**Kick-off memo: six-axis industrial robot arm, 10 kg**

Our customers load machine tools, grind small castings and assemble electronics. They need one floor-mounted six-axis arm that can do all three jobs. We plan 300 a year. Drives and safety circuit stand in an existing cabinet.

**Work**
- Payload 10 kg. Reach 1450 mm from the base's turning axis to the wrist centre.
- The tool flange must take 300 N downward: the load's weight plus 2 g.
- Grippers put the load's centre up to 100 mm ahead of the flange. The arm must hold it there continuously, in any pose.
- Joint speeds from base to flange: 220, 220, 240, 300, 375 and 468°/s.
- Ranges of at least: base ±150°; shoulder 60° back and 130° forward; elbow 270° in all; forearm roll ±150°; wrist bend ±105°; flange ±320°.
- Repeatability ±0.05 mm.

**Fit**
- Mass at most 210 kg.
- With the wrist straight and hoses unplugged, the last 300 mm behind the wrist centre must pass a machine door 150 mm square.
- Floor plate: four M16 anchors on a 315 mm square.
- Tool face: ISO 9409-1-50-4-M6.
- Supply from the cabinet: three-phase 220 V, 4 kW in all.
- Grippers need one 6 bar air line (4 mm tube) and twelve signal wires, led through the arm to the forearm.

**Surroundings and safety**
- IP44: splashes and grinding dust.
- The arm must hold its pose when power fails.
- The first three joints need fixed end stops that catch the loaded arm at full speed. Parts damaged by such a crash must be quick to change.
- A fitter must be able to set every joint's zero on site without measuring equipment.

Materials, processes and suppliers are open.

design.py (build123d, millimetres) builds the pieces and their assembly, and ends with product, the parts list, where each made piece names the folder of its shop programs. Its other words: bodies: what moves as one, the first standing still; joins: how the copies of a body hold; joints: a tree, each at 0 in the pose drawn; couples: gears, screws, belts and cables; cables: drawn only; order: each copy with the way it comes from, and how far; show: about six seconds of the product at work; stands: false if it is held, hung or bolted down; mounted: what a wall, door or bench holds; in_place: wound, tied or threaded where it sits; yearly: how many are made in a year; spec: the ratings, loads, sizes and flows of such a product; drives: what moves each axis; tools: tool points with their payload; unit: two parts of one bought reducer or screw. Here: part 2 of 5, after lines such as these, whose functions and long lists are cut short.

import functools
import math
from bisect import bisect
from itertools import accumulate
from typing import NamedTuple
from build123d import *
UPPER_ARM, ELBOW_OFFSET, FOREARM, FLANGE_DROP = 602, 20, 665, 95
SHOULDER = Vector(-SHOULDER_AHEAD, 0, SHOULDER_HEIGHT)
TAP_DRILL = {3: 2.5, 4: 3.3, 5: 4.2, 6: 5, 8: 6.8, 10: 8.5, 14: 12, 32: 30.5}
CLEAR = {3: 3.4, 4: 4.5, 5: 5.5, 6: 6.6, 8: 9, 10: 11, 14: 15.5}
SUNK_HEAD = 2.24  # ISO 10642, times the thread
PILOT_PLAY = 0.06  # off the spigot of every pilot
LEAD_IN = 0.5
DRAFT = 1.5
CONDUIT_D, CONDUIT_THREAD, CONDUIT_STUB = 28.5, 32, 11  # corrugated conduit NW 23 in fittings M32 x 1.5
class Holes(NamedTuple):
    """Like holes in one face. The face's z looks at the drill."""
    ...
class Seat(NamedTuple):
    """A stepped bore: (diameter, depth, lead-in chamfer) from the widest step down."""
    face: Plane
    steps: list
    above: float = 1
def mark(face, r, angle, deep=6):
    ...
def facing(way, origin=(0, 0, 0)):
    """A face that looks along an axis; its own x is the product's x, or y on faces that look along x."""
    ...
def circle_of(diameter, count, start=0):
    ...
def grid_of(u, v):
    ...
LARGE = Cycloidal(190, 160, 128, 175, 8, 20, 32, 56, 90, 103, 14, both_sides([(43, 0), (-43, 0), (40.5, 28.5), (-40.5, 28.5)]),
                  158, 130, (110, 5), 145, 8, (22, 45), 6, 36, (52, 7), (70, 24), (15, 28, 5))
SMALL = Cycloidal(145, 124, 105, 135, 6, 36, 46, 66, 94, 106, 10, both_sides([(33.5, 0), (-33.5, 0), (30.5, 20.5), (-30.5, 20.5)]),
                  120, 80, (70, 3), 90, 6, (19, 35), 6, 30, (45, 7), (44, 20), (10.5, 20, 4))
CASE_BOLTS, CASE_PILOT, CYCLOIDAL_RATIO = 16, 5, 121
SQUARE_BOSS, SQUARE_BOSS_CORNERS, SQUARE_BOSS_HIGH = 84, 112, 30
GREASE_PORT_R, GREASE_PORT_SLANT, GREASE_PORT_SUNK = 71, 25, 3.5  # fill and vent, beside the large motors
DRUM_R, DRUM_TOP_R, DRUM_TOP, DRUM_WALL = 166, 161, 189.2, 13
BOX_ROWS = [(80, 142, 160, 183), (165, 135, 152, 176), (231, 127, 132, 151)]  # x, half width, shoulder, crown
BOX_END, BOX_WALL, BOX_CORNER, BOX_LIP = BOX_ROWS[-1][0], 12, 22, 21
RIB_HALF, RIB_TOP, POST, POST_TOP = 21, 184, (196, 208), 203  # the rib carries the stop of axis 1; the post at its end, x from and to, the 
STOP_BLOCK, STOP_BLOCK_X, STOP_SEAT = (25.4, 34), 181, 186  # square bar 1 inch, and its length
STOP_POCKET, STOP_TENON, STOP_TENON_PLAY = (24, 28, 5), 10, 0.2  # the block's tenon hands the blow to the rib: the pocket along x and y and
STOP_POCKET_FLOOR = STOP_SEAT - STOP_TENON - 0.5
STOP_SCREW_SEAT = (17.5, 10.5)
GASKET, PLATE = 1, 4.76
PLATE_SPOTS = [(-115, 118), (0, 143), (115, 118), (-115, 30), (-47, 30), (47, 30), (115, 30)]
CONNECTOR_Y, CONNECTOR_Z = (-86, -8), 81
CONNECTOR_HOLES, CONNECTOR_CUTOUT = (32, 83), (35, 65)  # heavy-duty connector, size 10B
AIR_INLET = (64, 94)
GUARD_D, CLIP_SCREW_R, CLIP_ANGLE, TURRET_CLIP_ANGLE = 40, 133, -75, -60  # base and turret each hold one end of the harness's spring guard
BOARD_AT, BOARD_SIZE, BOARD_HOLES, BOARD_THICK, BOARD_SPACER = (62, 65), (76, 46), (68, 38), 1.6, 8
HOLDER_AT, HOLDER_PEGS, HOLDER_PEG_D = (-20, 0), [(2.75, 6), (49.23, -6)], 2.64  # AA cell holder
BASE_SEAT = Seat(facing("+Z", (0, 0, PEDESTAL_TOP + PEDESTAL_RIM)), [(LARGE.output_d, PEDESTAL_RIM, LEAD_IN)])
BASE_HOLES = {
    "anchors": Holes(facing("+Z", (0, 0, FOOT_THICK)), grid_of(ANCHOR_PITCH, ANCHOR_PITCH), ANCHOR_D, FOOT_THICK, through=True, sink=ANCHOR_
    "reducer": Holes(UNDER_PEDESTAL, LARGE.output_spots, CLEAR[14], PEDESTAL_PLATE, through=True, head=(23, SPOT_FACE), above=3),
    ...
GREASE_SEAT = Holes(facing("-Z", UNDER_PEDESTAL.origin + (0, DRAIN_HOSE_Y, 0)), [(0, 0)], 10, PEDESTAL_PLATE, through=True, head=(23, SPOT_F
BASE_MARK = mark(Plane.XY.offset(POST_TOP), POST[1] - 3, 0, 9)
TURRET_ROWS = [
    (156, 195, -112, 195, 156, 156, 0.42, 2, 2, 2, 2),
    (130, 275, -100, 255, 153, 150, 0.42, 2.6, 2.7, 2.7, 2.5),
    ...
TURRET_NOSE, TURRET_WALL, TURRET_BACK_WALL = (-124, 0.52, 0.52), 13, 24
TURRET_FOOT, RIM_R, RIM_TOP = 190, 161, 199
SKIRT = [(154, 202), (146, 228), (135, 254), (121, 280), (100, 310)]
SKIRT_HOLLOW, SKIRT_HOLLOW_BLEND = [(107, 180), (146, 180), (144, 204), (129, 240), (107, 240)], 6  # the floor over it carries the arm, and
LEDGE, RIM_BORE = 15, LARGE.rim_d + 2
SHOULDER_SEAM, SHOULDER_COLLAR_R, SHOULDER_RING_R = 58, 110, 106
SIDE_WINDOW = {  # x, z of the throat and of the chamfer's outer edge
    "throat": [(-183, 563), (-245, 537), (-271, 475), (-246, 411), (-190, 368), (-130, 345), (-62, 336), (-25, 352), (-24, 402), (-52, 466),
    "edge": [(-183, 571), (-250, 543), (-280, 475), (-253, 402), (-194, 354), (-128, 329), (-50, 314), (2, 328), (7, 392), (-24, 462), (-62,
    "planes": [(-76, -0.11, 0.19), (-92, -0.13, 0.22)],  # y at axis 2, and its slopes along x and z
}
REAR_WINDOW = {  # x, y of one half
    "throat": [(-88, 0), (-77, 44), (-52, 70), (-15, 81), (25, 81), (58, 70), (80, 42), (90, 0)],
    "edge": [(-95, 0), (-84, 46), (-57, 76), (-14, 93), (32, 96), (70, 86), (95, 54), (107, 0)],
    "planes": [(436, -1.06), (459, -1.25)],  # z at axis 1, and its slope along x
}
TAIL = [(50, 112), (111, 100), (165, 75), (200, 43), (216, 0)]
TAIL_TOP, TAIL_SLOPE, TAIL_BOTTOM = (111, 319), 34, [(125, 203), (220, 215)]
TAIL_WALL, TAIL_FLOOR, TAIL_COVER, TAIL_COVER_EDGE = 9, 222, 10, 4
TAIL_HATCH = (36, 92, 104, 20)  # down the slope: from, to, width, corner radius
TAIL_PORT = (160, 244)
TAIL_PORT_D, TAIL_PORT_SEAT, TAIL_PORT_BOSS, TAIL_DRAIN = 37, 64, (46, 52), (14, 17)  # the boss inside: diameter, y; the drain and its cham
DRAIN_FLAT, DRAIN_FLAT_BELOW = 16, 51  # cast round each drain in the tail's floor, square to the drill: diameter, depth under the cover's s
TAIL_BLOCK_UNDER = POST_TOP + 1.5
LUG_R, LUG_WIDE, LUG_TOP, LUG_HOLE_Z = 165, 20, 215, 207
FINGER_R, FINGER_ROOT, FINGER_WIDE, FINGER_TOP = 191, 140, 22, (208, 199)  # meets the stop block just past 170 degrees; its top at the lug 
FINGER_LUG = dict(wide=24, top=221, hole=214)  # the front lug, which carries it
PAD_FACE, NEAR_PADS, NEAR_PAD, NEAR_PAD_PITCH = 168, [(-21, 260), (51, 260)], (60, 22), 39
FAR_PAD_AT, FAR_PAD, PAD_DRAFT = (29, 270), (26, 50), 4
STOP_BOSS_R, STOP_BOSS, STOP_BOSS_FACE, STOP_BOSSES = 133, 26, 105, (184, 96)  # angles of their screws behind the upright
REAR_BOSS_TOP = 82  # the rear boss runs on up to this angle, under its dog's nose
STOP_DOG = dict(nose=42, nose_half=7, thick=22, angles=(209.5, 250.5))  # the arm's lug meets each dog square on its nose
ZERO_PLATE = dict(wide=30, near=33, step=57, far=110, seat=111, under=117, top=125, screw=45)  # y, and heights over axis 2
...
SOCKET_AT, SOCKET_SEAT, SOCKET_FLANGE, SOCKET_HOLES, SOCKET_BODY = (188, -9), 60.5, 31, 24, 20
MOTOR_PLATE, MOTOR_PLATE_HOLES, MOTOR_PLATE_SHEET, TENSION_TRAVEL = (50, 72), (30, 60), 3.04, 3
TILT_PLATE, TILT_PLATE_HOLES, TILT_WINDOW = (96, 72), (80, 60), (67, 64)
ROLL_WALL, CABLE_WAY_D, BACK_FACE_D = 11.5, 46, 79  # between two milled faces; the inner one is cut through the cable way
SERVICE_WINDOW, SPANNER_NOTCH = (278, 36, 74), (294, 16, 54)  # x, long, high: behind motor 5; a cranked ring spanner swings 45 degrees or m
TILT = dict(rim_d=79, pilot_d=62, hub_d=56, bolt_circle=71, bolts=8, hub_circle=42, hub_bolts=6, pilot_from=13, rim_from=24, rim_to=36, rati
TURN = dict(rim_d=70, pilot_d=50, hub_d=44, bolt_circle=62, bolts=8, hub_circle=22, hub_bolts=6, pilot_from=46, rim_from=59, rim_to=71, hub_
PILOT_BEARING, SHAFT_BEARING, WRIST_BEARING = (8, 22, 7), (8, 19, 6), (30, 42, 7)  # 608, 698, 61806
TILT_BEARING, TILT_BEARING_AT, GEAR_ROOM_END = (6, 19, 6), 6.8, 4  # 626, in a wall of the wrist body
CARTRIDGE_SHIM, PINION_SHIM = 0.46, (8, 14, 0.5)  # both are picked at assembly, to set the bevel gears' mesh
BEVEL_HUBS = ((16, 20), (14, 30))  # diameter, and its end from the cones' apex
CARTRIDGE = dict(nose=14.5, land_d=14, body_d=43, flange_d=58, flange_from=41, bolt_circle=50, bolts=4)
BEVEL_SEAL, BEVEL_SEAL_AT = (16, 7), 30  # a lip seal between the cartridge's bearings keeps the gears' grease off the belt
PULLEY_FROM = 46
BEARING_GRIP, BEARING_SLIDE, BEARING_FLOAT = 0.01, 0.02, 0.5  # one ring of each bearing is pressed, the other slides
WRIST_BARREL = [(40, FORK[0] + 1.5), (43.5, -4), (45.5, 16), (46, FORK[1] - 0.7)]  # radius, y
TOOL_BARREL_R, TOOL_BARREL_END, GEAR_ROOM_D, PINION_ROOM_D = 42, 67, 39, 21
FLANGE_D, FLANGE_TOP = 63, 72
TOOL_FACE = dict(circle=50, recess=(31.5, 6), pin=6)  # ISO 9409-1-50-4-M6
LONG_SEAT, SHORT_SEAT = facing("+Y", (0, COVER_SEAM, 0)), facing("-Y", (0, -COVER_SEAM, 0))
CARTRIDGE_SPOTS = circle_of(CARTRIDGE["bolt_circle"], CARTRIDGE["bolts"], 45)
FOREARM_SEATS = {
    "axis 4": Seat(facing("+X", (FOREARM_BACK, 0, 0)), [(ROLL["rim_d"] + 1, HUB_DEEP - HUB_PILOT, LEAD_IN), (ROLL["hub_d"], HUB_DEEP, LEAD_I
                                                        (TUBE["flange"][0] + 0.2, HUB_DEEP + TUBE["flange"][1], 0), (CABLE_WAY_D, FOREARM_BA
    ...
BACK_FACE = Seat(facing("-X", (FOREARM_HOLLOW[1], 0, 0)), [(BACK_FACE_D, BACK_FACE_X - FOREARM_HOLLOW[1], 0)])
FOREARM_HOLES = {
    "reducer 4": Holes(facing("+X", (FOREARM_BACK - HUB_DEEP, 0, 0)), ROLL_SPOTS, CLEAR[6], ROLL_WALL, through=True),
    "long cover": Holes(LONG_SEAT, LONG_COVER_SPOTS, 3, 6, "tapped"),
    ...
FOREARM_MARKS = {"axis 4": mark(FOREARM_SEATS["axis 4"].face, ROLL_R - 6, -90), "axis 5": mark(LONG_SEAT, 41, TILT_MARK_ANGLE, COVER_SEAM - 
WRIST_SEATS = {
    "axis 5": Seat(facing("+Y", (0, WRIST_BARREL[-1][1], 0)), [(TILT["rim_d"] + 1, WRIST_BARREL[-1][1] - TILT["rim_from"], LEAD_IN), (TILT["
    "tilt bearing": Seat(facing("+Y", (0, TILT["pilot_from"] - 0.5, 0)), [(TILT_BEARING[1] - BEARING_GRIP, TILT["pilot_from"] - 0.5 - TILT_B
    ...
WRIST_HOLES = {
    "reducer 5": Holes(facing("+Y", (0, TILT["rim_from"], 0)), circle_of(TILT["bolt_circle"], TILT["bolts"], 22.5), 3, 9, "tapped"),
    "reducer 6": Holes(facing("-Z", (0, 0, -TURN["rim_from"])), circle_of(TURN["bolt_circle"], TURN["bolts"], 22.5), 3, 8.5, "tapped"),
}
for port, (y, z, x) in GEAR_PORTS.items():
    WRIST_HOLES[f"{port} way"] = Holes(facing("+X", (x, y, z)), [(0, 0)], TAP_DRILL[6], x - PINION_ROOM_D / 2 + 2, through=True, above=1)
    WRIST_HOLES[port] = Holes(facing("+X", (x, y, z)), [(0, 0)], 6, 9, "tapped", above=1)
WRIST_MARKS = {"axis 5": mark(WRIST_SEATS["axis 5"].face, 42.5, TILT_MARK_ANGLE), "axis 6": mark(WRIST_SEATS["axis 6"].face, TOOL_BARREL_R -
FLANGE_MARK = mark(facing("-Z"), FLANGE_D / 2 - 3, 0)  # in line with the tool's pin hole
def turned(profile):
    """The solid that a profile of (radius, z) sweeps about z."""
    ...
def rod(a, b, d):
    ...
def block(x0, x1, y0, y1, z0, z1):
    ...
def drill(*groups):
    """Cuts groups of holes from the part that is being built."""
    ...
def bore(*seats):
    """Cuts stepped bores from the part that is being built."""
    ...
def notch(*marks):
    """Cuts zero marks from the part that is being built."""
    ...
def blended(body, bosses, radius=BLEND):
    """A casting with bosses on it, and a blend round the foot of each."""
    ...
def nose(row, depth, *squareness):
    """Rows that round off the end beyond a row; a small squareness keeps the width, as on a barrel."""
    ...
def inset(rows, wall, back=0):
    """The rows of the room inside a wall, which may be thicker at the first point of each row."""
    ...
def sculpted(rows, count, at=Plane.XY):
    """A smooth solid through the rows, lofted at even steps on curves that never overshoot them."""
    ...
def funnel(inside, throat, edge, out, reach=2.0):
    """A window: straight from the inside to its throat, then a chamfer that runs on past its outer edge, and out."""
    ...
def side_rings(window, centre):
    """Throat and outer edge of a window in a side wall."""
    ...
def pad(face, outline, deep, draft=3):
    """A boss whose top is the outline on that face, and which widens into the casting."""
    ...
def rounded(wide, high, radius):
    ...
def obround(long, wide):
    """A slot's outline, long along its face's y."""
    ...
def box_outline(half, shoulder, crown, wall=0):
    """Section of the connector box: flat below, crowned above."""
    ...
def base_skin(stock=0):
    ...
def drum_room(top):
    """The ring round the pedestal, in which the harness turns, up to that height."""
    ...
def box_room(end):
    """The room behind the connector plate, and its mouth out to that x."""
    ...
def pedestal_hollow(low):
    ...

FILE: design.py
def make_base():
    with BuildPart() as base:
        add(base_skin())
        for room in (drum_room(DRUM_TOP + 20), box_room(BOX_END + 5), pedestal_hollow(-30)):
            add(room, mode=Mode.SUBTRACT)
        with BuildSketch(BASE_HOLES["stop"].face):
            RectangleRounded(*STOP_POCKET)
        extrude(amount=STOP_SEAT - STOP_POCKET_FLOOR, mode=Mode.SUBTRACT)
        bore(BASE_SEAT)
        drill(*BASE_HOLES.values(), GREASE_SEAT)
        notch(BASE_MARK)
    return base.part


def stop_hole(thick):
    return Holes(Plane.XY.offset(thick), [(0, 0)], CLEAR[10], thick, through=True, head=STOP_SCREW_SEAT)


STOP_BLOCK_HOLE = Holes(Plane.XY.offset(STOP_BLOCK[0] - STOP_TENON), [(0, 0)], CLEAR[5], STOP_BLOCK[0], through=True, head=(10, 17.5))  # the screw's head lies under the finger's way


def stop_tenon_outline():
    wide, long, corner = STOP_POCKET
    return rounded(wide - STOP_TENON_PLAY, long - STOP_TENON_PLAY, corner)


def make_stop_block():
    """Soft, so that it crushes before the turret's finger breaks; it is changed after a crash."""
    with BuildPart() as stop:
        Box(*STOP_BLOCK, STOP_BLOCK[0] - STOP_TENON, align=(Align.CENTER, Align.CENTER, Align.MIN))
        extrude(stop_tenon_outline(), -STOP_TENON)
        drill(STOP_BLOCK_HOLE)
    return stop.part


PLATE_TOP = Plane.XY.offset(PLATE)
CONNECTOR_SPOTS = [(y + u, CONNECTOR_Z + v) for y in CONNECTOR_Y for u, v in grid_of(*CONNECTOR_HOLES)]
BOARD_SPOTS = [(BOARD_AT[0] + u, BOARD_AT[1] + v) for u, v in grid_of(*BOARD_HOLES)]
PLATE_HOLES = {
    "base": Holes(PLATE_TOP, PLATE_SPOTS, CLEAR[5], PLATE, through=True, sink=5 * SUNK_HEAD),
    "connectors": Holes(PLATE_TOP, CONNECTOR_SPOTS, 4, PLATE, "tapped", True),
    "air": Holes(PLATE_TOP, [AIR_INLET], 10, PLATE, "tapped", True),
    "board": Holes(PLATE_TOP, BOARD_SPOTS, 3, PLATE, "tapped", True),
}


def plate_outline():
    with BuildSketch() as outline:
        add(box_outline(*BOX_ROWS[-1][1:]))
        fillet(outline.vertices().group_by(Axis.Y)[0], 4)
        with Locations(*[(y, CONNECTOR_Z) for y in CONNECTOR_Y]):
            RectangleRounded(*CONNECTOR_CUTOUT, 3, mode=Mode.SUBTRACT)
    return outline.sketch


def make_connector_plate():
    with BuildPart() as plate:
        extrude(plate_outline(), PLATE)
        drill(*PLATE_HOLES.values())
    return plate.part


def gasket_outline():
    with BuildSketch() as outline:
        add(box_outline(*BOX_ROWS[-1][1:]))
        add(box_outline(*BOX_ROWS[-1][1:], BOX_LIP), mode=Mode.SUBTRACT)
        with Locations(*PLATE_SPOTS):
            Circle(CLEAR[5] / 2, mode=Mode.SUBTRACT)
    return outline.sketch


def make_plate_gasket():
    with BuildPart() as gasket:
        extrude(gasket_outline(), GASKET)
    return gasket.part


def make_battery_board():
    with BuildPart() as board:
        with BuildSketch():
            Rectangle(*BOARD_SIZE)
            with Locations(*grid_of(*BOARD_HOLES)):
                Circle(1.6, mode=Mode.SUBTRACT)
            with Locations(HOLDER_AT), Locations(*HOLDER_PEGS):
                Circle(HOLDER_PEG_D / 2, mode=Mode.SUBTRACT)
        extrude(amount=BOARD_THICK)
    return board.part


# ================================================================ Turret
def tail_prism(wall=0):
    """The tail's plan, upright, up to its sloping top."""
    plan = [(x - wall * k / (len(TAIL) - 1), max(y - wall, 0)) for k, (x, y) in enumerate(TAIL)]
    with BuildPart() as prism:
        with BuildSketch(Plane.XY.offset(TURRET_FOOT)):
            with BuildLine():
                side = Spline(*plan, *[(x, -y) for x, y in plan[-2::-1]])
                Line(side @ 1, side @ 0)
            make_face()
        extrude(amount=200)
        split(bisect_by=TAIL_FACE.offset(-TAIL_COVER - wall if wall else 0), keep=Keep.BOTTOM)
    return prism.part


def tail_cover_space(gap=0):
    return TAIL_SEAT * block(gap, 200, -150, 150, 0, 30)


def rim_lug(wide=LUG_WIDE, top=LUG_TOP):
    """A tapped lug on the rim at +x; its flanks flare so that the pattern draws at every angle."""
    high, deep = top - TURRET_FOOT, 22
    outer = facing("+X", (LUG_R, 0, TURRET_FOOT + high / 2 - 3)) * rounded(wide, high + 6, 3)
    inner = facing("+X", (LUG_R - deep, 0, TURRET_FOOT + high / 2 - 3)) * rounded(wide + 1.3 * deep, high + 10, 3)
    return Solid.make_loft([outer.face().outer_wire(), inner.face().outer_wire()], ruled=True)


def turret_pads(stock=0):
    return [*(pad(facing("-Y", (x, -PAD_FACE - stock, z)), obround(*NEAR_PAD), 34 + stock, PAD_DRAFT) for x, z in NEAR_PADS),
            pad(facing("+Y", (FAR_PAD_AT[0], PAD_FACE + stock, FAR_PAD_AT[1])), rounded(*FAR_PAD, 4), 30 + stock, PAD_DRAFT)]


def tail_block():
    """Carries the zero mark of axis 1."""
    (x0, x1), low, top = POST, TAIL_BLOCK_UNDER, TAIL_FLOOR - 2
    with BuildPart() as lug:
        extrude(Plane.XZ * Pos((x0 + x1) / 2, (low + top) / 2) * rounded(x1 - x0, top - low, 1), RIB_HALF, both=True, taper=DRAFT)
    return lug.part


def stop_bosses():
    """The seats of the stop dogs: a square one below axis 2, and a long one behind it."""
    (low, rear), turn = STOP_BOSS_FACES, STOP_BOSSES[1] - REAR_BOSS_TOP
    run = 2 * STOP_BOSS_R * math.sin(math.radians(turn / 2))
    long = Rot(0, 0, STOP_BOSSES[1] - turn / 2) * Pos(-run / 2, 0) * rounded(STOP_BOSS + run, STOP_BOSS, 6)
    return [pad(face, outline, STOP_BOSS_FACE - 2, DRAFT) for face, outline in ((low, rounded(STOP_BOSS, STOP_BOSS, 6)), (rear, long))]


@functools.cache
def turret_shell():
    return sculpted(TURRET_ROWS + nose(TURRET_ROWS[-1], *TURRET_NOSE), 40)


@functools.cache
def turret_skin():
    (x0, z0), (x1, z1) = TAIL_BOTTOM
    with BuildPart() as tail:
        add(tail_prism())
        with BuildSketch(Plane.XZ):
            Polygon((40, z0), (x0, z0), (x1, z1), (x1, 420), (40, 420), align=None)
        extrude(amount=130, both=True, taper=DRAFT, mode=Mode.INTERSECT)
    with BuildPart() as finger:
        with BuildSketch(Plane.XZ) as side:
            (root, tip), under = FINGER_TOP, TURRET_FOOT + 1
            Polygon((-FINGER_ROOT, under), (-FINGER_R, under), (-FINGER_R, tip), (-LUG_R, root), (-FINGER_ROOT, root), align=None)
            fillet(side.vertices().group_by(Axis.X)[0], 3)
        extrude(amount=FINGER_WIDE / 2, both=True, taper=3)
        add(Rot(0, 0, 180) * rim_lug(FINGER_LUG["wide"], FINGER_LUG["top"]))
    with BuildPart() as foot:
        with BuildSketch(Plane.XZ):
            with BuildLine():
                Polyline(SKIRT[-1], (0, SKIRT[-1][1]), (0, TURRET_FOOT), (RIM_R, TURRET_FOOT), (RIM_R, RIM_TOP), (RIM_R - 3, SKIRT[0][1]), SKIRT[0])
                Spline(*SKIRT)
            make_face()
        revolve(axis=Axis.Z)
        with PolarLocations(0, len(LUG_FACES)):
            add(rim_lug())
        add(finger.part)
        split(bisect_by=Plane.XY.offset(TURRET_FOOT))
    with BuildPart() as skin:
        add(blended(turret_shell(), turret_pads()))
        add(facing("+Y", SHOULDER) * turned([(0, 0), (SHOULDER_COLLAR_R + 6, 0), (SHOULDER_COLLAR_R + 4, 30), (SHOULDER_COLLAR_R, SHOULDER_SEAM + 5), (0, SHOULDER_SEAM + 5)]))
        add(facing("+Y", SHOULDER) * turned([(0, SHOULDER_SEAM), (SHOULDER_COLLAR_R + 2, SHOULDER_SEAM), (SHOULDER_COLLAR_R + 22, 130), (0, 130)]), mode=Mode.SUBTRACT)
        add(foot.part)
        add([tail.part, tail_block()])
        add(tail_cover_space(), mode=Mode.SUBTRACT)
        add(stop_bosses())
    return skin.part


def side_window():
    throat, edge = side_rings(SIDE_WINDOW, SHOULDER)
    return funnel([Vector(p.X, -20, p.Z) for p in throat], throat, edge, (0, -1, 0))


def rear_rings():
    return [[Vector(x, y, z + slope * x) for x, y in [*REAR_WINDOW[ring], *((x, -y) for x, y in REAR_WINDOW[ring][-2:0:-1])]]
            for ring, (z, slope) in zip(("throat", "edge"), REAR_WINDOW["planes"])]


def rear_window():
    throat, edge = rear_rings()
    return funnel([p - (0, 0, 50) for p in throat], throat, edge, (1, 0, 1))


def tail_hatch(high):
    start, end, wide, corner = TAIL_HATCH
    return Solid.extrude((TAIL_SEAT.offset(high) * Pos((start + end) / 2, 0) * rounded(end - start, wide, corner)).face(), TAIL_SEAT.z_dir * -(high + TAIL_WALL + 6))


def skirt_hollow():
    with BuildPart() as hollow:
        with BuildSketch(Plane.XZ) as ring:
            Polygon(*SKIRT_HOLLOW, align=None)
            fillet(ring.vertices().group_by(Axis.Y)[-1], SKIRT_HOLLOW_BLEND)
        revolve(axis=Axis.Z)
    return hollow.part


@functools.cache
def turret_room():
    """All that the core leaves open, but for the windows and the two bores."""
    rows, floor = inset(TURRET_ROWS, TURRET_WALL, TURRET_BACK_WALL), LEDGE_1.origin.Z + LEDGE
    with BuildPart() as chamber:
        add(tail_prism(TAIL_WALL))
        add(block(0, 250, -150, 150, TAIL_FLOOR, 330), mode=Mode.INTERSECT)
        add(rod((0, 0, 0), (0, 0, floor + 0.5), 2 * SKIRT_HOLLOW[0][0] + 2), mode=Mode.SUBTRACT)
        add([TAIL_SEAT * Pos(spot) * rod((0, 0, 0), (0, 0, -16), 14) for spot in TAIL_SPOTS], mode=Mode.SUBTRACT)
        add(facing("+Y", (TAIL_PORT[0], 0, TAIL_PORT[1])) * disc(*TAIL_PORT_BOSS, 100), mode=Mode.SUBTRACT)
        drains = on(TURRET_HOLES["floor drains"])
        add([at * disc(DRAIN_FLAT, -8, 0) for at in drains], mode=Mode.SUBTRACT)
        add([at * turned([(0, 0), (DRAIN_FLAT / 2, 0), (DRAIN_FLAT / 2 + 3, 10), (0, 10)]) for at in drains])
    with BuildPart() as room:
        add(sculpted(rows + nose(rows[-1], TURRET_NOSE[0] + TURRET_WALL, *TURRET_NOSE[1:]), 24))
        split(bisect_by=Plane.XY.offset(floor))
        add(LEDGE_2.offset(-LEDGE) * turned([(0, 0), (SHOULDER_RING_R, 0), (SHOULDER_RING_R, 30), (SHOULDER_RING_R + 16, 48), (SHOULDER_RING_R + 38, 135), (0, 135)]), mode=Mode.SUBTRACT)
        add(chamber.part)
        add(skirt_hollow())
        add(Rot(0, 0, TURRET_CLIP_ANGLE) * block(CLIP_SCREW_R - 9, RIM_R, -9, 9, TURRET_FOOT - 2.5, TURRET_FOOT + 20), mode=Mode.SUBTRACT)
    return room.part


def zero_plate_seat():
    half, plate = ZERO_PLATE["wide"] / 2, ZERO_PLATE
    outline = Pos(0, plate["near"] - 0.5 + 30) * rounded(2 * half, 60, 5)
    return Solid.extrude((facing("+Z", SHOULDER + (0, 0, plate["seat"])) * outline).face(), (0, 0, 20))


def make_turret():
    with BuildPart() as turret:
        add(turret_skin())
        for cut in (side_window(), rear_window(), turret_room(), tail_hatch(5), zero_plate_seat()):
            add(cut, mode=Mode.SUBTRACT)
        bore(*TURRET_SEATS.values())
        drill(*TURRET_HOLES.values())
        notch(TURRET_MARK)
    return turret.part


TAIL_COVER_HOLES = Holes(Plane.XY.offset(TAIL_COVER), TAIL_SPOTS, CLEAR[4], TAIL_COVER, through=True, head=(8, 4.5))


def tail_cover_pocket():
    start, end, wide, corner = TAIL_HATCH
    return pad(Plane((0, 0, TAIL_COVER - 4.5)), Pos((start + end) / 2, 0) * rounded(end - start - 2, wide - 2, corner - 1), TAIL_COVER - 4.5, 10)


def tail_cover_blank():
    with BuildPart() as cover:
        add(TAIL_SEAT.location.inverse() * tail_prism())
        add(Solid.make_wedge(200, TAIL_COVER + 1, 300, 0.4, 0, 200, 300, Plane((COVER_GAP, 150, 0), x_dir=(1, 0, 0), z_dir=(0, -1, 0))), mode=Mode.INTERSECT)
        fillet(cover.edges().group_by(Axis.Z)[-1].sort_by(SortBy.LENGTH)[-1], TAIL_COVER_EDGE)
        add(tail_cover_pocket(), mode=Mode.SUBTRACT)
    return cover.part


def make_tail_cover():
    with BuildPart() as cover:
        add(tail_cover_blank())
        drill(TAIL_COVER_HOLES)
    return cover.part


ZERO_PLATE_HOLE = Holes(Plane.XY.offset(ZERO_PLATE["top"] - ZERO_PLATE["seat"]), [(0, 0)], CLEAR[5], ZERO_PLATE["top"] - ZERO_PLATE["seat"], through=True, head=(11, 6))
ZERO_PLATE_MARK = mark(ZERO_PLATE_HOLE.face, ZERO_PLATE["far"] - ZERO_PLATE["screw"] - 5, 90, ZERO_PLATE["top"] - ZERO_PLATE["under"] + 0.3)


def zero_plate_outline():
    near, far = ZERO_PLATE["near"] - ZERO_PLATE["screw"], ZERO_PLATE["far"] - ZERO_PLATE["screw"]
    with BuildSketch() as outline:
        with Locations((0, (near + far) / 2)):
            RectangleRounded(ZERO_PLATE["wide"] - ZERO_PLATE_PLAY, far - near, 5)
    return outline.sketch


def make_zero_plate():
    with BuildPart() as plate:
        extrude(zero_plate_outline(), ZERO_PLATE["top"] - ZERO_PLATE["seat"])
        add(block(-20, 20, ZERO_PLATE["step"] - ZERO_PLATE["screw"], 100, 0, ZERO_PLATE["under"] - ZERO_PLATE["seat"]), mode=Mode.SUBTRACT)
        drill(ZERO_PLATE_HOLE)
        notch(ZERO_PLATE_MARK)
    return plate.part


def stop_dog_outline():
    """A round heel about the screw, and a long flat nose that crushes: the blow runs through the screw, and can't turn the dog."""
    r, tip, half = STOP_BOSS / 2, STOP_DOG["nose"], STOP_DOG["nose_half"]
    with BuildSketch() as outline:
        with BuildLine():
            Polyline((0, -r), (tip, -half), (tip, half), (0, r))
            ThreePointArc((0, r), (-r, 0), (0, -r))
        make_face()
        fillet(outline.vertices().group_by(Axis.X)[-1], 1)
    return outline.sketch


def make_stop_dog():
    with BuildPart() as dog:
        extrude(stop_dog_outline(), STOP_DOG["thick"])
        drill(stop_hole(STOP_DOG["thick"]))
    return dog.part


# ================================================================ Motor flanges of axes 1 to 3
def flange_profiles(size):
    """Outside and inside of a motor flange as (radius, z), from the motor's face to the reducer's."""
    boss, rim, (pilot_d, pilot), (seal_d, seal) = (size.boss_d - PILOT_PLAY) / 2, size.rim_d / 2, size.motor_pilot, size.seal
    floor, neck, c = size.rim_from - CASE_PILOT, size.sleeve_d / 2 + 4, LEAD_IN
    outside = [(boss - c, 0), (boss, c), (boss, size.ledge_at), (rim - c, size.ledge_at), (rim, size.ledge_at + c), (rim, size.rim_from - c), (rim - c, size.rim_from)]
    inside = [(pilot_d / 2 + c, 0), (pilot_d / 2, c), (pilot_d / 2, pilot + 1), (neck, pilot + 1), (neck, floor - seal), (seal_d / 2, floor - seal),
              (seal_d / 2, floor - c), (seal_d / 2 + c, floor), (size.pilot_d / 2, floor), (size.pilot_d / 2, size.rim_from - c), (size.pilot_d / 2 + c, size.rim_from)]
    return outside, inside

def flange_holes(size):
    holes = {
        "case": Holes(facing("-Z", (0, 0, size.ledge_at)), CASE_SPOTS[size.rim_d], CLEAR[size.bolt], size.rim_from - size.ledge_at, through=True),
        "motor": Holes(facing("-Z"), circle_of(size.motor_circle, 4, 45), size.motor_bolt, 15, "tapped"),
    }
    if size is SMALL:
        holes["grease"] = Holes(facing("-Z", (0, 0, SQUARE_BOSS_HIGH)), [(0, 51)], 10, size.rim_from - CASE_PILOT - SQUARE_BOSS_HIGH, "tapped", True)
    else:
        for name, side in (("fill", 1), ("vent", -1)):
            mouth = facing("-Z", (side * GREASE_PORT_R, 0, 0)).rotated((0, -side * GREASE_PORT_SLANT, 0)).offset(2)
            holes[f"{name} way"] = Holes(mouth, [(0, 0)], TAP_DRILL[6], 34, through=True)
            holes[name] = Holes(mouth, [(0, 0)], 6, 12, "tapped")
    return holes


def square_boss():
    with BuildSketch() as outline:
        Rectangle(SQUARE_BOSS, SQUARE_BOSS)
        Circle(SQUARE_BOSS_CORNERS / 2, mode=Mode.INTERSECT)
    return outline.sketch


def motor_flange(size):
    outside, inside = flange_profiles(size)
    with BuildPart() as flange:
        with BuildSketch(Plane.XZ):
            Polygon(*outside, *inside[::-1], align=None)
        revolve(axis=Axis.Z)
        if size is SMALL:
            with BuildSketch():
                Circle(size.rim_d / 2)
                add(square_boss(), mode=Mode.SUBTRACT)
            extrude(amount=SQUARE_BOSS_HIGH, mode=Mode.SUBTRACT)
        drill(*flange_holes(size).values())
    return flange.part


def make_motor_flange():
    return motor_flange(LARGE)


def make_elbow_motor_flange():
    return motor_flange(SMALL)


# ================================================================ Upper arm
ARM_PLANE = Plane((0, 0, 0), x_dir=(0, 1, 0), z_dir=(0, 0, 1))


def arm_loft(rows, count):
    return sculpted([(*r[:5], r[4], 0.5, *r[5:], *r[5:]) for r in rows], count, ARM_PLANE)


def arm_lug(wide, y0, y1, z0, z1):
    with BuildPart() as lug:
        extrude(Plane.YZ * Pos((y0 + y1) / 2, (z0 + z1) / 2) * rounded(y1 - y0, z1 - z0, 2), wide / 2, both=True, taper=2)
    return lug.part


def arm_ridge(body):
    """The low band down the middle of the outer face, which widens into both bowls."""
    outlines = []
    for z, half in RIDGE:
        crest = max(p.Y for p, _ in body.find_intersection_points(Axis((0.1, 0, z), (0, 1, 0)))) + RIDGE_HIGH
        side = [(half - 1, crest - half / 25, z), (half + 6, crest - 5, z)]
        outlines.append(Wire.make_polygon([(0, crest, z), *side, *((-x, y, z) for x, y, z in side[::-1])]))
    return Solid.make_loft(outlines)


@functools.cache
def arm_skin():
    body = arm_loft(ARM_ROWS, 44)
    with BuildPart() as skin:
        add(blended(body, [arm_lug(*ZERO_LUG), arm_lug(*STOP_LUG)]))
        add(arm_ridge(body))
    return skin.part


def bowl(profile, rim, z):
    """A screw bowl with the chamfer round its slanting rim."""
    face = facing("+Y", (0, rim["y"], z)).rotated((rim["tilt"], 0, 0))
    rings = [face.offset(out) * Wire([Edge.make_ellipse(rim["radii"][0] + out, rim["radii"][1] + out)]) for out in (-6, rim["flare"])]
    with BuildPart() as room:
        add(facing("+Y", (0, 0, z)) * turned([(0, profile[0][1]), *profile, (0, profile[-1][1])]))
        add(Solid.make_loft(rings, ruled=True))
    return room.part


def hub_recess(d, face, output, z, out=1):
    """The room for a reducer's nose."""
    floor = output - OUTPUT_PILOT
    return facing("+Y", (0, 0, z)) * turned([(0, face - out), (d / 2 + 1, face - out), (d / 2, floor - 3), (d / 2 - 3, floor), (0, floor)])


@functools.cache
def arm_room():
    with BuildPart() as room:
        add(arm_loft(ARM_HOLLOW, 14))
        add([rod((x, y, z), (x, y - 21, z), 22) for y, z in CLAMP_SEATS for x in (-CLAMP_PITCH / 2, CLAMP_PITCH / 2)], mode=Mode.SUBTRACT)
        add(rod(*ARM_VENT))
    return room.part


def make_upper_arm():
    with BuildPart() as arm:
        add(arm_skin())
        for cut in (bowl(LOW_BOWL, LOW_RIM, 0), bowl(TOP_BOWL, TOP_RIM, UPPER_ARM), arm_room(),
                    hub_recess(LOW_RECESS, ARM_LOW_FACE, LOW_OUTPUT, 0), hub_recess(TOP_RECESS, ARM_TOP_FACE, TOP_OUTPUT, UPPER_ARM)):
            add(cut, mode=Mode.SUBTRACT)
        bore(*ARM_SEATS.values())
        drill(*ARM_HOLES.values())
        notch(*ARM_MARKS.values())
    return arm.part


# ================================================================ Elbow housing
def elbow_rows():
    return [(x, top, x, low, left, right, 0.5, above, below, above, below) for x, top, low, left, right, above, below in ELBOW_ROWS]


def hatch_outline():
    (x0, h0), (x1, h1) = HATCH
    with BuildSketch() as outline:
        Polygon((x0, -h0), (x0, h0), (x1, h1), (x1, -h1), align=None)
        fillet(outline.vertices(), HATCH_CORNER)
    return outline.sketch


def buffer_outline():
    """Part of a ring about axis 3; each end lies flat on the flank of the arm's lug."""
    (inner, outer), half = BUFFER["r"], math.radians(BUFFER["half"])
    apex = STOP_LUG[0] / 2 / math.sin(half)
    with BuildSketch() as outline:
        with Locations((-BUFFER_R, 0)):
            Circle(outer)
            Circle(inner, mode=Mode.SUBTRACT)
            Polygon((apex, 0), *((apex + outer, side * outer * math.tan(half)) for side in (-1, 1)), align=None, mode=Mode.INTERSECT)
        fillet(outline.vertices().filter_by(lambda corner: abs(corner.Y) > 1), 1)
    return outline.sketch


@functools.cache
def elbow_shell():
    rows = elbow_rows()
    return sculpted(rows + nose(rows[-1], *ELBOW_NOSE), 36)


@functools.cache
def elbow_skin():
    with BuildPart() as skin:
        add(blended(elbow_shell(), [pad(facing("+Z", (x, 0, TOP_PAD_FACE)), obround(*TOP_PAD), 15, DRAFT) for x in TOP_PADS]))
        add(facing("+Y") * turned([(0, 0), (ELBOW_HUB_R + 0.7, 0), (ELBOW_HUB_R - 0.4, ELBOW_SEAM + 9), (0, ELBOW_SEAM + 9)]))
        add(facing("+Y") * turned([(0, ELBOW_SEAM), (ELBOW_HUB_R + 4, ELBOW_SEAM), (ELBOW_HUB_R + 40, ELBOW_SEAM + 12), (0, ELBOW_SEAM + 12)]), mode=Mode.SUBTRACT)
        add(pad(HATCH_SEAT, hatch_outline(), 40, DRAFT))
        add(pad(BUFFER_SEAT, buffer_outline(), 16, DRAFT))
    return skin.part


def elbow_window():
    throat, edge = side_rings(ELBOW_WINDOW, Vector())
    return funnel([Vector(p.X, ELBOW_LEDGE_BACK, p.Z) for p in throat], throat, edge, (0, -1, 0))


def hatch_opening(out):
    x0, x1, high, corner = HATCH_OPENING
    return Solid.extrude((facing("+Y", ((x0 + x1) / 2, 15, HATCH_Z)) * rounded(x1 - x0, high, corner)).face(), (0, HATCH_FACE - 15 + out, 0))


def inner_bosses(stock=0):
    return [facing("+Y", (x, BRACKET_PAD + stock, z)) * turned([(0, 0), (7, 0), (9, -28), (0, -28)]) for x, z in (*BRACKET_SPOTS, ELBOW_EARTH, ELBOW_CLIP)]


@functools.cache
def elbow_room(stock=0):
    with BuildPart() as room:
        add(sculpted(inset(elbow_rows(), ELBOW_WALL), 16))
        add(block(ELBOW_ROOM_FROM, -50, -70, HATCH_FACE - 14, -90, 90), mode=Mode.INTERSECT)
        add(rod((0, ELBOW_LEDGE_BACK, 0), (0, 70, 0), 2 * ELBOW_HUB_R - 4), mode=Mode.SUBTRACT)
        add([block(-60, 0, -70, 0, -90, 90), block(ELBOW_WINDOW["edge"][3][0] - 4, 0, -70, ELBOW_LIP, -90, 90)], mode=Mode.SUBTRACT)
        add(facing("+Y", (BULKHEAD["at"][0], 0, BULKHEAD["at"][1])) * disc(2 * BULKHEAD["r"], -70, BULKHEAD["back"]), mode=Mode.SUBTRACT)
        add([facing("+X", LEAD_WAY) * way for way in (disc(LEAD_WAY_D + 7, -24, 0), disc(LEAD_WAY_D, 0, LEAD_WAY_LONG + 8))])
        add([*inner_bosses(stock), *(pad(facing("-Z", (x, 0, TOP_PAD_FACE - 17)), obround(*TOP_PAD), 10) for x in TOP_PADS)], mode=Mode.SUBTRACT)
        add(pad(BUFFER_SEAT.offset(BUFFER_BACK - HATCH_FACE).reverse(), obround(*TOP_PAD), 10), mode=Mode.SUBTRACT)
    return room.part


def make_elbow_housing():
    with BuildPart() as housing:
        add(elbow_skin())
        for cut in (elbow_window(), elbow_room(), hatch_opening(1)):
            add(cut, mode=Mode.SUBTRACT)
        bore(*ELBOW_SEATS.values())
        drill(*ELBOW_HOLES.values())
        notch(*ELBOW_MARKS.values())
    return housing.part


BUFFER_HOLES = {
    "screws": Holes(Plane.XY.offset(BUFFER["thick"]), BUFFER_SPOTS, CLEAR[6], BUFFER["thick"], through=True, head=BUFFER_SCREW_SEAT),
    "dowel": Holes(facing("-Z"), [(0, 0)], BUFFER_DOWEL[0] + DOWEL_PLAY, BUFFER_DOWEL[1] - DOWEL_SUNK + 1, "reamed"),
}


def make_elbow_buffer():
    """Soft, so that its end crushes before the arm's lug yields; it is changed after a crash."""
    with BuildPart() as buffer:
        extrude(buffer_outline(), BUFFER["thick"])
        drill(*BUFFER_HOLES.values())
    return buffer.part


PORT_SPOT = (PORT_X, HATCH_Z - ELBOW_OFFSET)
ELBOW_COVER_HOLES = Holes(Plane.XY.offset(HATCH_COVER), HATCH_SPOTS, CLEAR[4], HATCH_COVER, through=True, sink=4 * SUNK_HEAD)
PORT_SEAT = Seat(Plane((*PORT_SPOT, PORT_END - HATCH_FACE)), [(TAP_DRILL[CONDUIT_THREAD], PORT_END - HATCH_FACE + 1, 1)])
PORT_THREAD = Holes(PORT_SEAT.face, [(0, 0)], CONDUIT_THREAD, CONDUIT_STUB + 3, "tapped")


def elbow_cover_blank():
    r, high = PORT_D / 2, PORT_END - HATCH_FACE
    with BuildPart() as cover:
        extrude(hatch_outline(), HATCH_COVER, taper=8)
        add(Pos(PORT_SPOT) * turned([(0, 0), (r + 4, 0), (r + 4, HATCH_COVER), (r + 1, HATCH_COVER + 3), (r, high), (0, high)]))
    return cover.part


def make_elbow_cover():
    with BuildPart() as cover:
        add(elbow_cover_blank())
        bore(PORT_SEAT)
        drill(ELBOW_COVER_HOLES, PORT_THREAD)
    return cover.part


# ================================================================ Forearm and its covers
def forearm_rows():
    return [(x, high, x, -high, wide, wide, 0.5, n, n, n, n) for x, high, wide, n in FOREARM_ROWS]


@functools.cache
def forearm_shell():
    rows = forearm_rows()
    return sculpted(rows + nose(rows[-1], *FOREARM_NOSE), 44)


def well_outline(end, less=0):
    """A belt well: round about axis 5, wider at the motors."""
    r, half = WELL_R - less, WELL_HALF - less
    slope = math.atan2(half, WELL_WIDENS) - math.asin(r / math.hypot(half, WELL_WIDENS))
    touch = (-r * math.sin(slope), r * math.cos(slope))
    with BuildSketch() as outline:
        with BuildLine():
            Polyline(touch, (WELL_WIDENS, half), (end - less, half), (end - less, -half), (WELL_WIDENS, -half), (touch[0], -touch[1]))
            ThreePointArc((touch[0], -touch[1]), (-r, 0), touch)
        make_face()
        fillet(outline.vertices().group_by(Axis.X)[-1], WELL_CORNER)
    return outline.sketch


def deep_well_outline(end):
    """The part of a well that is sunk to the web, for the motor plate."""
    with BuildSketch() as outline:
        with Locations(((WEB_FROM + end - 1) / 2, 0)):
            Rectangle(end - 1 - WEB_FROM, 2 * WELL_HALF - 2)
        fillet(outline.vertices(), WELL_CORNER - 1)
    return outline.sketch


WELLS = ((LONG_SEAT, LONG_WELL_END), (SHORT_SEAT, SHORT_WELL_END))


WEB_WINDOWS = [*((seat, (WEB_FROM + end) / 2 + 1, end - WEB_FROM - 4, 2 * WEB_WINDOW_HALF) for seat, end in ((LONG_SEAT, SERVICE_WINDOW[0]), WELLS[1])),
               (LONG_SEAT, centres(5), *TILT_WINDOW), (LONG_SEAT, *SERVICE_WINDOW), (LONG_SEAT, *SPANNER_NOTCH)]  # side, x, long, high


def web_windows(out=0):
    return [Solid.extrude((seat.offset(out) * Pos(x, 0) * rounded(long, high, 5)).face(), seat.z_dir * (WEB[0] - 3 - COVER_SEAM - out)) for seat, x, long, high in WEB_WINDOWS]


@functools.cache
def fork_room():
    """What the wrist body sweeps between the cheeks."""
    r, reach = TOOL_BARREL_R + SWING_ROOM, FLANGE_DROP + 10
    ends = [(-reach * math.cos(math.radians(SWING)), 0, way * reach * math.sin(math.radians(SWING))) for way in (1, -1)]
    near, far, cheek = *FORK, FORK[1] + CHEEK_BOSS[1]
    with BuildPart() as room:
        with BuildSketch(Plane.XZ):
            with BuildLine():
                Polyline(ends[0][::2], (0, 0), ends[1][::2])
                ThreePointArc(ends[1][::2], (-reach, 0), ends[0][::2])
            make_face()
        extrude(amount=r - 0.3, both=True)
        add([rod((0, 0, 0), end, 2 * r) for end in ends])
        add(rod((0, near, 0), (0, cheek, 0), 2 * FORK_R))
        add([rod((0, cheek, 0), (0, 60, 0), 2 * FORK_R + 6), rod((0, far, 0), (0, 60, 0), CHEEK_BOSS[0])], mode=Mode.SUBTRACT)
        add(facing("-Y") * turned([(0, -near), (CHEEK_CONE[0], -near), (CHEEK_CONE[1] + 2, r + 6), (0, r + 6)]), mode=Mode.SUBTRACT)
    return room.part


@functools.cache
def forearm_room():
    with BuildPart() as room:
        add(sculpted(inset(forearm_rows(), FOREARM_WALL), 16))
        add(block(*FOREARM_HOLLOW, -70, WEB[0], -70, 70), mode=Mode.INTERSECT)
        add(block(0, SHORT_COVER_END + 6, -80, -WEB[0], -80, 80), mode=Mode.SUBTRACT)
        add(BACK_FACE.face * disc(BACK_FACE_D + 6, 0, 12))
        add([rod((*AIR_PORTS_AT, FOREARM_CEILING), (*AIR_PORTS_AT, 70), AIR_PORTS_RECESS), rod((*SOCKET_AT, FOREARM_CEILING), (*SOCKET_AT, 70), SOCKET_FLANGE + 13)], mode=Mode.SUBTRACT)
    return room.part


@functools.cache
def forearm_skin(stock=0):
    seam = COVER_SEAM + stock
    with BuildPart() as skin:
        add(forearm_shell())
        add([block(-60, LONG_COVER_END, seam, 80, -70, 70), block(-60, SHORT_COVER_END, -80, -seam, -70, 70)], mode=Mode.SUBTRACT)
    return skin.part


def make_forearm():
    with BuildPart() as forearm:
        add(forearm_skin())
        add(fork_room(), mode=Mode.SUBTRACT)
        add(forearm_room(), mode=Mode.SUBTRACT)
        for seat, end in WELLS:
            extrude(seat * well_outline(end), WELL_FLOOR - COVER_SEAM, mode=Mode.SUBTRACT)
            extrude(seat * deep_well_outline(end), WEB[1] - COVER_SEAM, mode=Mode.SUBTRACT)
        add(web_windows(), mode=Mode.SUBTRACT)
        bore(*FOREARM_SEATS.values(), BACK_FACE)
        drill(*FOREARM_HOLES.values())
        notch(*FOREARM_MARKS.values())
    return forearm.part


def cover_holes(spots):
    return Holes(Plane.XY.offset(COVER_SEAT + 1), spots, CLEAR[3], COVER_SEAT + 1, through=True, head=(6.5, 1), above=11)


def cover_pocket(end):
    return Solid.make_loft([(Plane.XY.offset(z) * well_outline(end, less)).face().outer_wire() for z, less in ((0, 0), (COVER_ROOM - COVER_SEAM, 3))], ruled=True)


def cover_blank(seat, end, room_end):
    """A side cover, cut from the forearm's skin, with its face on z = 0."""
    with BuildPart() as cover:
        add(seat.location.inverse() * forearm_shell())
        split(bisect_by=Plane.XY)
        split(bisect_by=Plane((end - COVER_GAP, 0, 0), z_dir=(1, 0, math.tan(math.radians(DRAFT)))), keep=Keep.BOTTOM)
        add(cover_pocket(room_end), mode=Mode.SUBTRACT)
    return cover.part


def make_long_cover():
    with BuildPart() as cover:
        add(cover_blank(LONG_SEAT, LONG_COVER_END, LONG_COVER_ROOM_END))
        drill(cover_holes(LONG_COVER_SPOTS))
    return cover.part


def make_short_cover():
    with BuildPart() as cover:
        add(cover_blank(SHORT_SEAT, SHORT_COVER_END, SHORT_WELL_END))
        drill(cover_holes(SHORT_COVER_SPOTS))
    return cover.part


# ================================================================ Wrist body and tool flange
def cheek_room():
    """The hollow cone in the tool barrel, in which the forearm's thick cheek turns."""
    near, (root, rim) = -WRIST_BARREL[0][1], CHEEK_CONE
    return facing("-Y") * turned([(0, near), (root + 2.5, near), (root + 2.5, near + 4), (rim + 3.5, TOOL_BARREL_R + 6), (0, TOOL_BARREL_R + 6)])


def wrist_skin():
    (_, near), *_, (_, far) = WRIST_BARREL
    with BuildPart() as barrel:
        add(rod((0, 0, -8), (0, 0, -TOOL_BARREL_END), 2 * TOOL_BARREL_R))
        add([rod((0, far, 0), (0, 60, 0), 2 * FORK_R + 8), cheek_room()], mode=Mode.SUBTRACT)
    with BuildPart() as skin:
        with BuildSketch(Plane.XY):
            with BuildLine():
                Spline(*WRIST_BARREL)
                Polyline(WRIST_BARREL[-1], (0, far), (0, near), WRIST_BARREL[0])
            make_face()
        revolve(axis=Axis.Y)
        add(barrel.part)
    return skin.part


def make_wrist_body():
    with BuildPart() as wrist:
        add(wrist_skin())
        bore(*WRIST_SEATS.values())
        drill(*WRIST_HOLES.values())
        notch(*WRIST_MARKS.values())
    return wrist.part


FLANGE_THICK, FLANGE_PILOT = FLANGE_DROP - FLANGE_TOP, TURN["hub_to"] - FLANGE_TOP
FLANGE_HOLES = {
    "reducer": Holes(Plane.XY.offset(FLANGE_THICK - TOOL_FACE["recess"][1]), circle_of(TURN["hub_circle"], TURN["hub_bolts"]), CLEAR[4],
                     FLANGE_THICK - TOOL_FACE["recess"][1] - FLANGE_PILOT, through=True, head=(7.5, 5)),
    "tool": Holes(Plane.XY.offset(FLANGE_THICK), circle_of(TOOL_FACE["circle"], 4, 45), 6, 10, "tapped"),
    "pin": Holes(Plane.XY.offset(FLANGE_THICK), [(TOOL_FACE["circle"] / 2, 0)], TOOL_FACE["pin"], 8, "reamed"),
}


def tool_flange_profiles():
    """Outside, the pilot toward the reducer and the tool's recess, as (radius, z)."""
    r, hub, (recess_d, recess), c, top = FLANGE_D / 2, TURN["hub_d"] / 2, TOOL_FACE["recess"], LEAD_IN, FLANGE_THICK
    return ([(r - c, 0), (r, c), (r, top - c), (r - c, top)],
            [(hub + c, 0), (hub, c), (hub, FLANGE_PILOT), (3, FLANGE_PILOT)],
            [(recess_d / 2 + c, top), (recess_d / 2, top - c), (recess_d / 2, top - recess), (3, top - recess)])


def make_tool_flange():
    outside, pilot, recess = tool_flange_profiles()
    with BuildPart() as flange:
        with BuildSketch(Plane.XZ):
            Polygon(*outside, *recess, *pilot[::-1], align=None)
        revolve(axis=Axis.Z)
        drill(*FLANGE_HOLES.values())
        notch(FLANGE_MARK)
    return flange.part


# ================================================================ Belt stages and wrist gearing
PULLEY_TOP = PULLEY_FLANGE + PULLEY_WIDE
PULLEY_SCREW_Z = PULLEY_FLANGE + PULLEY_WIDE / 2
WRIST_SHAFTS = {5: (TILT_BEARING_AT + 0.5, 57.5), 6: (7.5, 57.5)}  # from and to, off the wrist centre
INNER_FLATS = {5: (TILT["pilot_from"] + 1, 30), 6: (7.5, 19.5)}
TILT_COLLAR = (11, TILT["rim_to"], 37.5)  # diameter, from, to; the end screw clamps bearing and wave generator against it
END_WASHER = (3.2, 9, 0.8)  # ISO 7093
TILT_SHAFT_HOLE = Holes(facing("-Z"), [(0, 0)], 3, 8, "tapped")
OUTER_FLAT, SHAFT_PLAY, JOURNAL_OVER = 12, 0.03, 0.005  # the ends slip into their hubs, the bearings are pressed onto a ground journal (k5)


def tip_r(teeth):
    return pitch_d(teeth) / 2 - PITCH_LINE


def groove_r(teeth):
    """Where the round bottom of a pulley's groove has its centre."""
    return tip_r(teeth) - GROOVE_DEEP + GROOVE_D / 2


def pulley_profile(teeth):
    """Outside of a pulley from its flange to its boss, as (radius, z)."""
    r, (boss_d, boss) = tip_r(teeth), PULLEY_BOSS
    return [(r + PULLEY_FLANGE_OVER, 0), (r + PULLEY_FLANGE_OVER, PULLEY_FLANGE), (r, PULLEY_FLANGE), (r, PULLEY_TOP), (boss_d / 2, PULLEY_TOP), (boss_d / 2, PULLEY_TOP + boss)]


def pulley_screw(teeth):
    return Holes(facing("+X", (tip_r(teeth), 0, PULLEY_SCREW_Z)), [(0, 0)], 4, tip_r(teeth) - SMALL_SHAFT / 2 + 1, "tapped", True)


def grooves(teeth, z):
    with BuildSketch(Plane.XY.offset(z)) as outline:
        with PolarLocations(groove_r(teeth) + 1.5, teeth):
            SlotCenterToCenter(3, GROOVE_D)
    return outline.sketch


def pulley(teeth):
    outside = pulley_profile(teeth)
    with BuildPart() as wheel:
        with BuildSketch(Plane.XZ):
            Polygon((SMALL_SHAFT / 2, 0), *outside, (SMALL_SHAFT / 2, outside[-1][1]), align=None)
        revolve(axis=Axis.Z)
        extrude(grooves(teeth, PULLEY_FLANGE), PULLEY_WIDE, mode=Mode.SUBTRACT)
        drill(pulley_screw(teeth))
    return wheel.part


def make_pulley_14():
    return pulley(14)


def make_pulley_20():
    return pulley(20)


def make_pulley_32():
    return pulley(32)


HOLLOW_PULLEY_SCREW = Holes(facing("+X", (ROLL_PULLEY_HUB[0] / 2, 0, ROLL_PULLEY_SEAT / 2)), [(0, 0)], 4, (ROLL_PULLEY_HUB[0] - ROLL["shaft_d"]) / 2 + 0.5, "tapped", True)


def hollow_pulley_profiles():
    (hub_d, hub), r, seat, shoulder, c = ROLL_PULLEY_HUB, tip_r(BELTS[4][1]), ROLL["shaft_d"] / 2, ROLL_PULLEY_SEAT, LEAD_IN
    return ([(hub_d / 2, 0), (hub_d / 2, hub), (r, hub), (r, hub + PULLEY_WIDE)],
            [(seat + c, 0), (seat, c), (seat, shoulder), (ROLL["bore"] / 2, shoulder), (ROLL["bore"] / 2, hub + PULLEY_WIDE)])


def make_hollow_pulley():
    outside, inside = hollow_pulley_profiles()
    with BuildPart() as wheel:
        with BuildSketch(Plane.XZ):
            Polygon(*outside, *inside[::-1], align=None)
        revolve(axis=Axis.Z)
        extrude(grooves(BELTS[4][1], ROLL_PULLEY_HUB[1]), PULLEY_WIDE, mode=Mode.SUBTRACT)
        drill(HOLLOW_PULLEY_SCREW)
    return wheel.part


def flat(d, z0, z1):
    """What a flat at +x takes off a shaft."""
    return block(d / 2 - SHAFT_FLAT, d, -d, d, z0, z1)


def shaft_profile(axis):
    """Outside of a wrist shaft as (radius, z), from its inner end."""
    (start, end), (step, flat_end), (collar_d, collar_from, collar_to) = WRIST_SHAFTS[axis], INNER_FLATS[axis], TILT_COLLAR
    r, journal, tip, c = (SMALL_SHAFT - SHAFT_PLAY) / 2, (SMALL_SHAFT + JOURNAL_OVER) / 2, (TILT_BEARING[0] - BEARING_SLIDE) / 2, LEAD_IN
    if axis == 5:
        inner = [(tip - c, start), (tip, start + c), (tip, step), (r - c, step), (r, step + c), (r, collar_from), (collar_d / 2, collar_from), (collar_d / 2, collar_to), (journal, collar_to)]
    else:
        inner = [(r - c, start), (r, start + c), (r, flat_end), (journal, flat_end + c)]
    return [(r, z - start) for r, z in [*inner, (journal, end - OUTER_FLAT - 1), (r, end - OUTER_FLAT - c), (r, end - c), (r - c, end)]]


def shaft_flats(axis):
    """The shoulder and the open end of each flat, from the shaft's inner end."""
    start, end = WRIST_SHAFTS[axis]
    return {"inner flat": [z - start for z in INNER_FLATS[axis][::-1]], "outer flat": [end - start - OUTER_FLAT, end - start]}


def wrist_shaft(axis):
    start, end = WRIST_SHAFTS[axis]
    with BuildPart() as shaft:
        with BuildSketch(Plane.XZ):
            Polygon((0, 0), *shaft_profile(axis), (0, end - start), align=None)
        revolve(axis=Axis.Z)
        add([flat(SMALL_SHAFT, *sorted(ends)) for ends in shaft_flats(axis).values()], mode=Mode.SUBTRACT)
        if axis == 5:
            drill(TILT_SHAFT_HOLE)
    return shaft.part


def make_tilt_shaft():
    return wrist_shaft(5)


def make_bevel_shaft():
    return wrist_shaft(6)


INNER_BEARING_AT = BEVEL_HUBS[0][1]
OUTER_BEARING_TO = PULLEY_FROM - PULLEY_BOSS[1]

CARTRIDGE_HOLES = Holes(Plane.XY.offset(WELL_FLOOR), CARTRIDGE_SPOTS, CLEAR[3], WELL_FLOOR - CARTRIDGE["flange_from"], through=True, sink=3 * SUNK_HEAD)


def cartridge_profiles():
    """Outside and inside of the bevel cartridge as (radius, distance from the wrist centre)."""
    tip, shoulder, flange, c = CARTRIDGE["nose"], -WRIST_BARREL[0][1], CARTRIDGE["flange_from"], LEAD_IN
    journal, body, rim, seat = (WRIST_BEARING[0] + JOURNAL_OVER) / 2, (CARTRIDGE["body_d"] - PILOT_PLAY) / 2, CARTRIDGE["flange_d"] / 2, (SHAFT_BEARING[1] + BEARING_SLIDE) / 2
    inner, outer, land, seal = INNER_BEARING_AT + SHAFT_BEARING[2], OUTER_BEARING_TO - SHAFT_BEARING[2], CARTRIDGE["land_d"] / 2, BEVEL_SEAL[0] / 2
    return ([(journal - c, tip), (journal, tip + c), (journal, shoulder), (journal + 1.5, shoulder), (journal + 1.5, shoulder + 1.5), (body - c, shoulder + 1.5),
             (body, shoulder + 1.5 + c), (body, flange), (rim, flange), (rim, WELL_FLOOR)],
            [(seat + c, tip), (seat, tip + c), (seat, inner), (land, inner), (land, BEVEL_SEAL_AT), (seal, BEVEL_SEAL_AT), (seal, outer - c), (seal + c / 2, outer),
             (seat, outer), (seat, WELL_FLOOR - c), (seat + c, WELL_FLOOR)])


def make_bevel_cartridge():
    outside, inside = cartridge_profiles()
    with BuildPart() as cartridge:
        with BuildSketch(Plane.XZ):
            Polygon(*outside, *inside[::-1], align=None)
        revolve(axis=Axis.Z)
        drill(CARTRIDGE_HOLES)
    return cartridge.part


def cartridge_shim_outline():
    with BuildSketch() as outline:
        Circle(CARTRIDGE["flange_d"] / 2)
        Circle(CARTRIDGE["body_d"] / 2 + 0.25, mode=Mode.SUBTRACT)
        with Locations(*CARTRIDGE_SPOTS):
            Circle(CLEAR[3] / 2, mode=Mode.SUBTRACT)
    return outline.sketch


def make_cartridge_shim():
    with BuildPart() as shim:
        extrude(cartridge_shim_outline(), CARTRIDGE_SHIM)
    return shim.part


def tube_profiles():
    r, bore_r, (flange_d, flange), long = TUBE["d"] / 2, TUBE["bore"] / 2, TUBE["flange"], TUBE["length"]
    return ([(flange_d / 2, 0), (flange_d / 2, flange), (r, flange), (r, long - 0.3), (r - 0.3, long)],
            [(bore_r + 1, 0), (bore_r, 1), (bore_r, long - 0.5), (bore_r + 0.5, long)])


def make_cable_tube():
    outside, inside = tube_profiles()
    with BuildPart() as tube:
        with BuildSketch(Plane.XZ):
            Polygon(*outside, *inside[::-1], align=None)
        revolve(axis=Axis.Z)
    return tube.part


def motor_plate_outline(servo=SERVO, size=MOTOR_PLATE, slots=MOTOR_PLATE_HOLES):
    with BuildSketch() as outline:
        RectangleRounded(*size, 4)
        Circle((servo["pilot"][0] + SERVO_PILOT_PLAY) / 2, mode=Mode.SUBTRACT)
        with Locations(*servo["spots"]):
            Circle(CLEAR[4] / 2, mode=Mode.SUBTRACT)
        with Locations(*grid_of(*slots)):
            SlotCenterToCenter(TENSION_TRAVEL, CLEAR[4], mode=Mode.SUBTRACT)
    return outline.sketch


def make_motor_plate():
    with BuildPart() as plate:
        extrude(motor_plate_outline(), MOTOR_PLATE_SHEET)
    return plate.part


def make_tilt_motor_plate():
    with BuildPart() as plate:
        extrude(motor_plate_outline(TILT_SERVO, TILT_PLATE, TILT_PLATE_HOLES), MOTOR_PLATE_SHEET)
    return plate.part


# The bracket of motor 4 lies about the motor's axis: x toward its foot, y down, z toward the motor.
MOTOR_4_Z = ELBOW_OFFSET - centres(4)
BRACKET_BEND_R = 3
BRACKET_LEG = -BRACKET_PAD - BRACKET_SHEET - BRACKET_BEND_R  # where the bend starts
BRACKET_EDGES = [MOTOR_4_Z - z for z in BRACKET_FOOT[:0:-1]]
BRACKET_LONG = BRACKET_FOOT[0] - MOTOR_4_FACE + BRACKET_SHEET
BRACKET_SLOTS = [(x - MOTOR_4_FACE + BRACKET_SHEET, MOTOR_4_Z - z) for x, z in BRACKET_SPOTS]


def bracket_face(reach):
    """The leg that carries the motor, out to that x."""
    half, (low, high) = SERVO["frame"] / 2 + 1, BRACKET_EDGES
    with BuildSketch() as outline:
        Polygon((-half, -half), (14, -half), (14, low), (reach, low), (reach, high), (half, high), (half, half), (5 - half, half), (-half, half - 5), align=None)
        Circle((SERVO["pilot"][0] + SERVO_PILOT_PLAY) / 2, mode=Mode.SUBTRACT)
        with Locations(*SERVO["spots"]):
            Circle(CLEAR[4] / 2, mode=Mode.SUBTRACT)
    return outline.sketch


def make_motor_bracket():
    t, r, (low, high) = BRACKET_SHEET, BRACKET_BEND_R, BRACKET_EDGES
    with BuildPart() as bracket:
        extrude(bracket_face(BRACKET_LEG), t)
        with BuildSketch(Plane.XZ.offset(-high)) as leg:
            Polygon((BRACKET_LEG - 1, 0), (BRACKET_LEG + r + t, 0), (BRACKET_LEG + r + t, BRACKET_LONG), (BRACKET_LEG + r, BRACKET_LONG), (BRACKET_LEG + r, t), (BRACKET_LEG - 1, t), align=None)
            fillet(leg.vertices().sort_by_distance((BRACKET_LEG + r, t, 0))[0], r)
            fillet(leg.vertices().sort_by_distance((BRACKET_LEG + r + t, 0, 0))[0], r + t)
        extrude(amount=high - low)
        with BuildSketch(Plane.YZ.offset(BRACKET_LEG + r)):
            with Locations(*[(v, u) for u, v in BRACKET_SLOTS]):
                SlotCenterToCenter(TENSION_TRAVEL, CLEAR[5])
        extrude(amount=t, mode=Mode.SUBTRACT)
    return bracket.part


# ================================================================ Bought units
def hexagon(across, z0, z1):
    corners = [(x, y, z0) for x, y in circle_of(across / math.cos(math.pi / 6), 6)]
    return Solid.extrude(Face(Wire.make_polygon(corners)), (0, 0, z1 - z0))


def ring(inner_d, outer_d, z0, z1):
    return turned([(inner_d / 2, z0), (outer_d / 2, z0), (outer_d / 2, z1), (inner_d / 2, z1)])


def disc(d, z0, z1):
    return rod((0, 0, z0), (0, 0, z1), d)


def thread_holes(holes):
    """A bought unit's tapped holes, drawn plain."""
    return [holes.face * Pos(spot) * disc(holes.d, -holes.deep, 0) for spot in holes.spots]


def frame_block(frame, corners_d, z0, z1):
    """A motor's square section with its corners turned off."""
    with BuildPart() as part:
        with BuildSketch(Plane.XY.offset(z0)):
            Rectangle(frame, frame)
            Circle(corners_d / 2, mode=Mode.INTERSECT)
        extrude(amount=z1 - z0)
    return part.part


def output_holes(size):
    return Holes(Plane.XY.offset(size.output_at), size.output_spots, size.output_bolt, 23, "tapped")
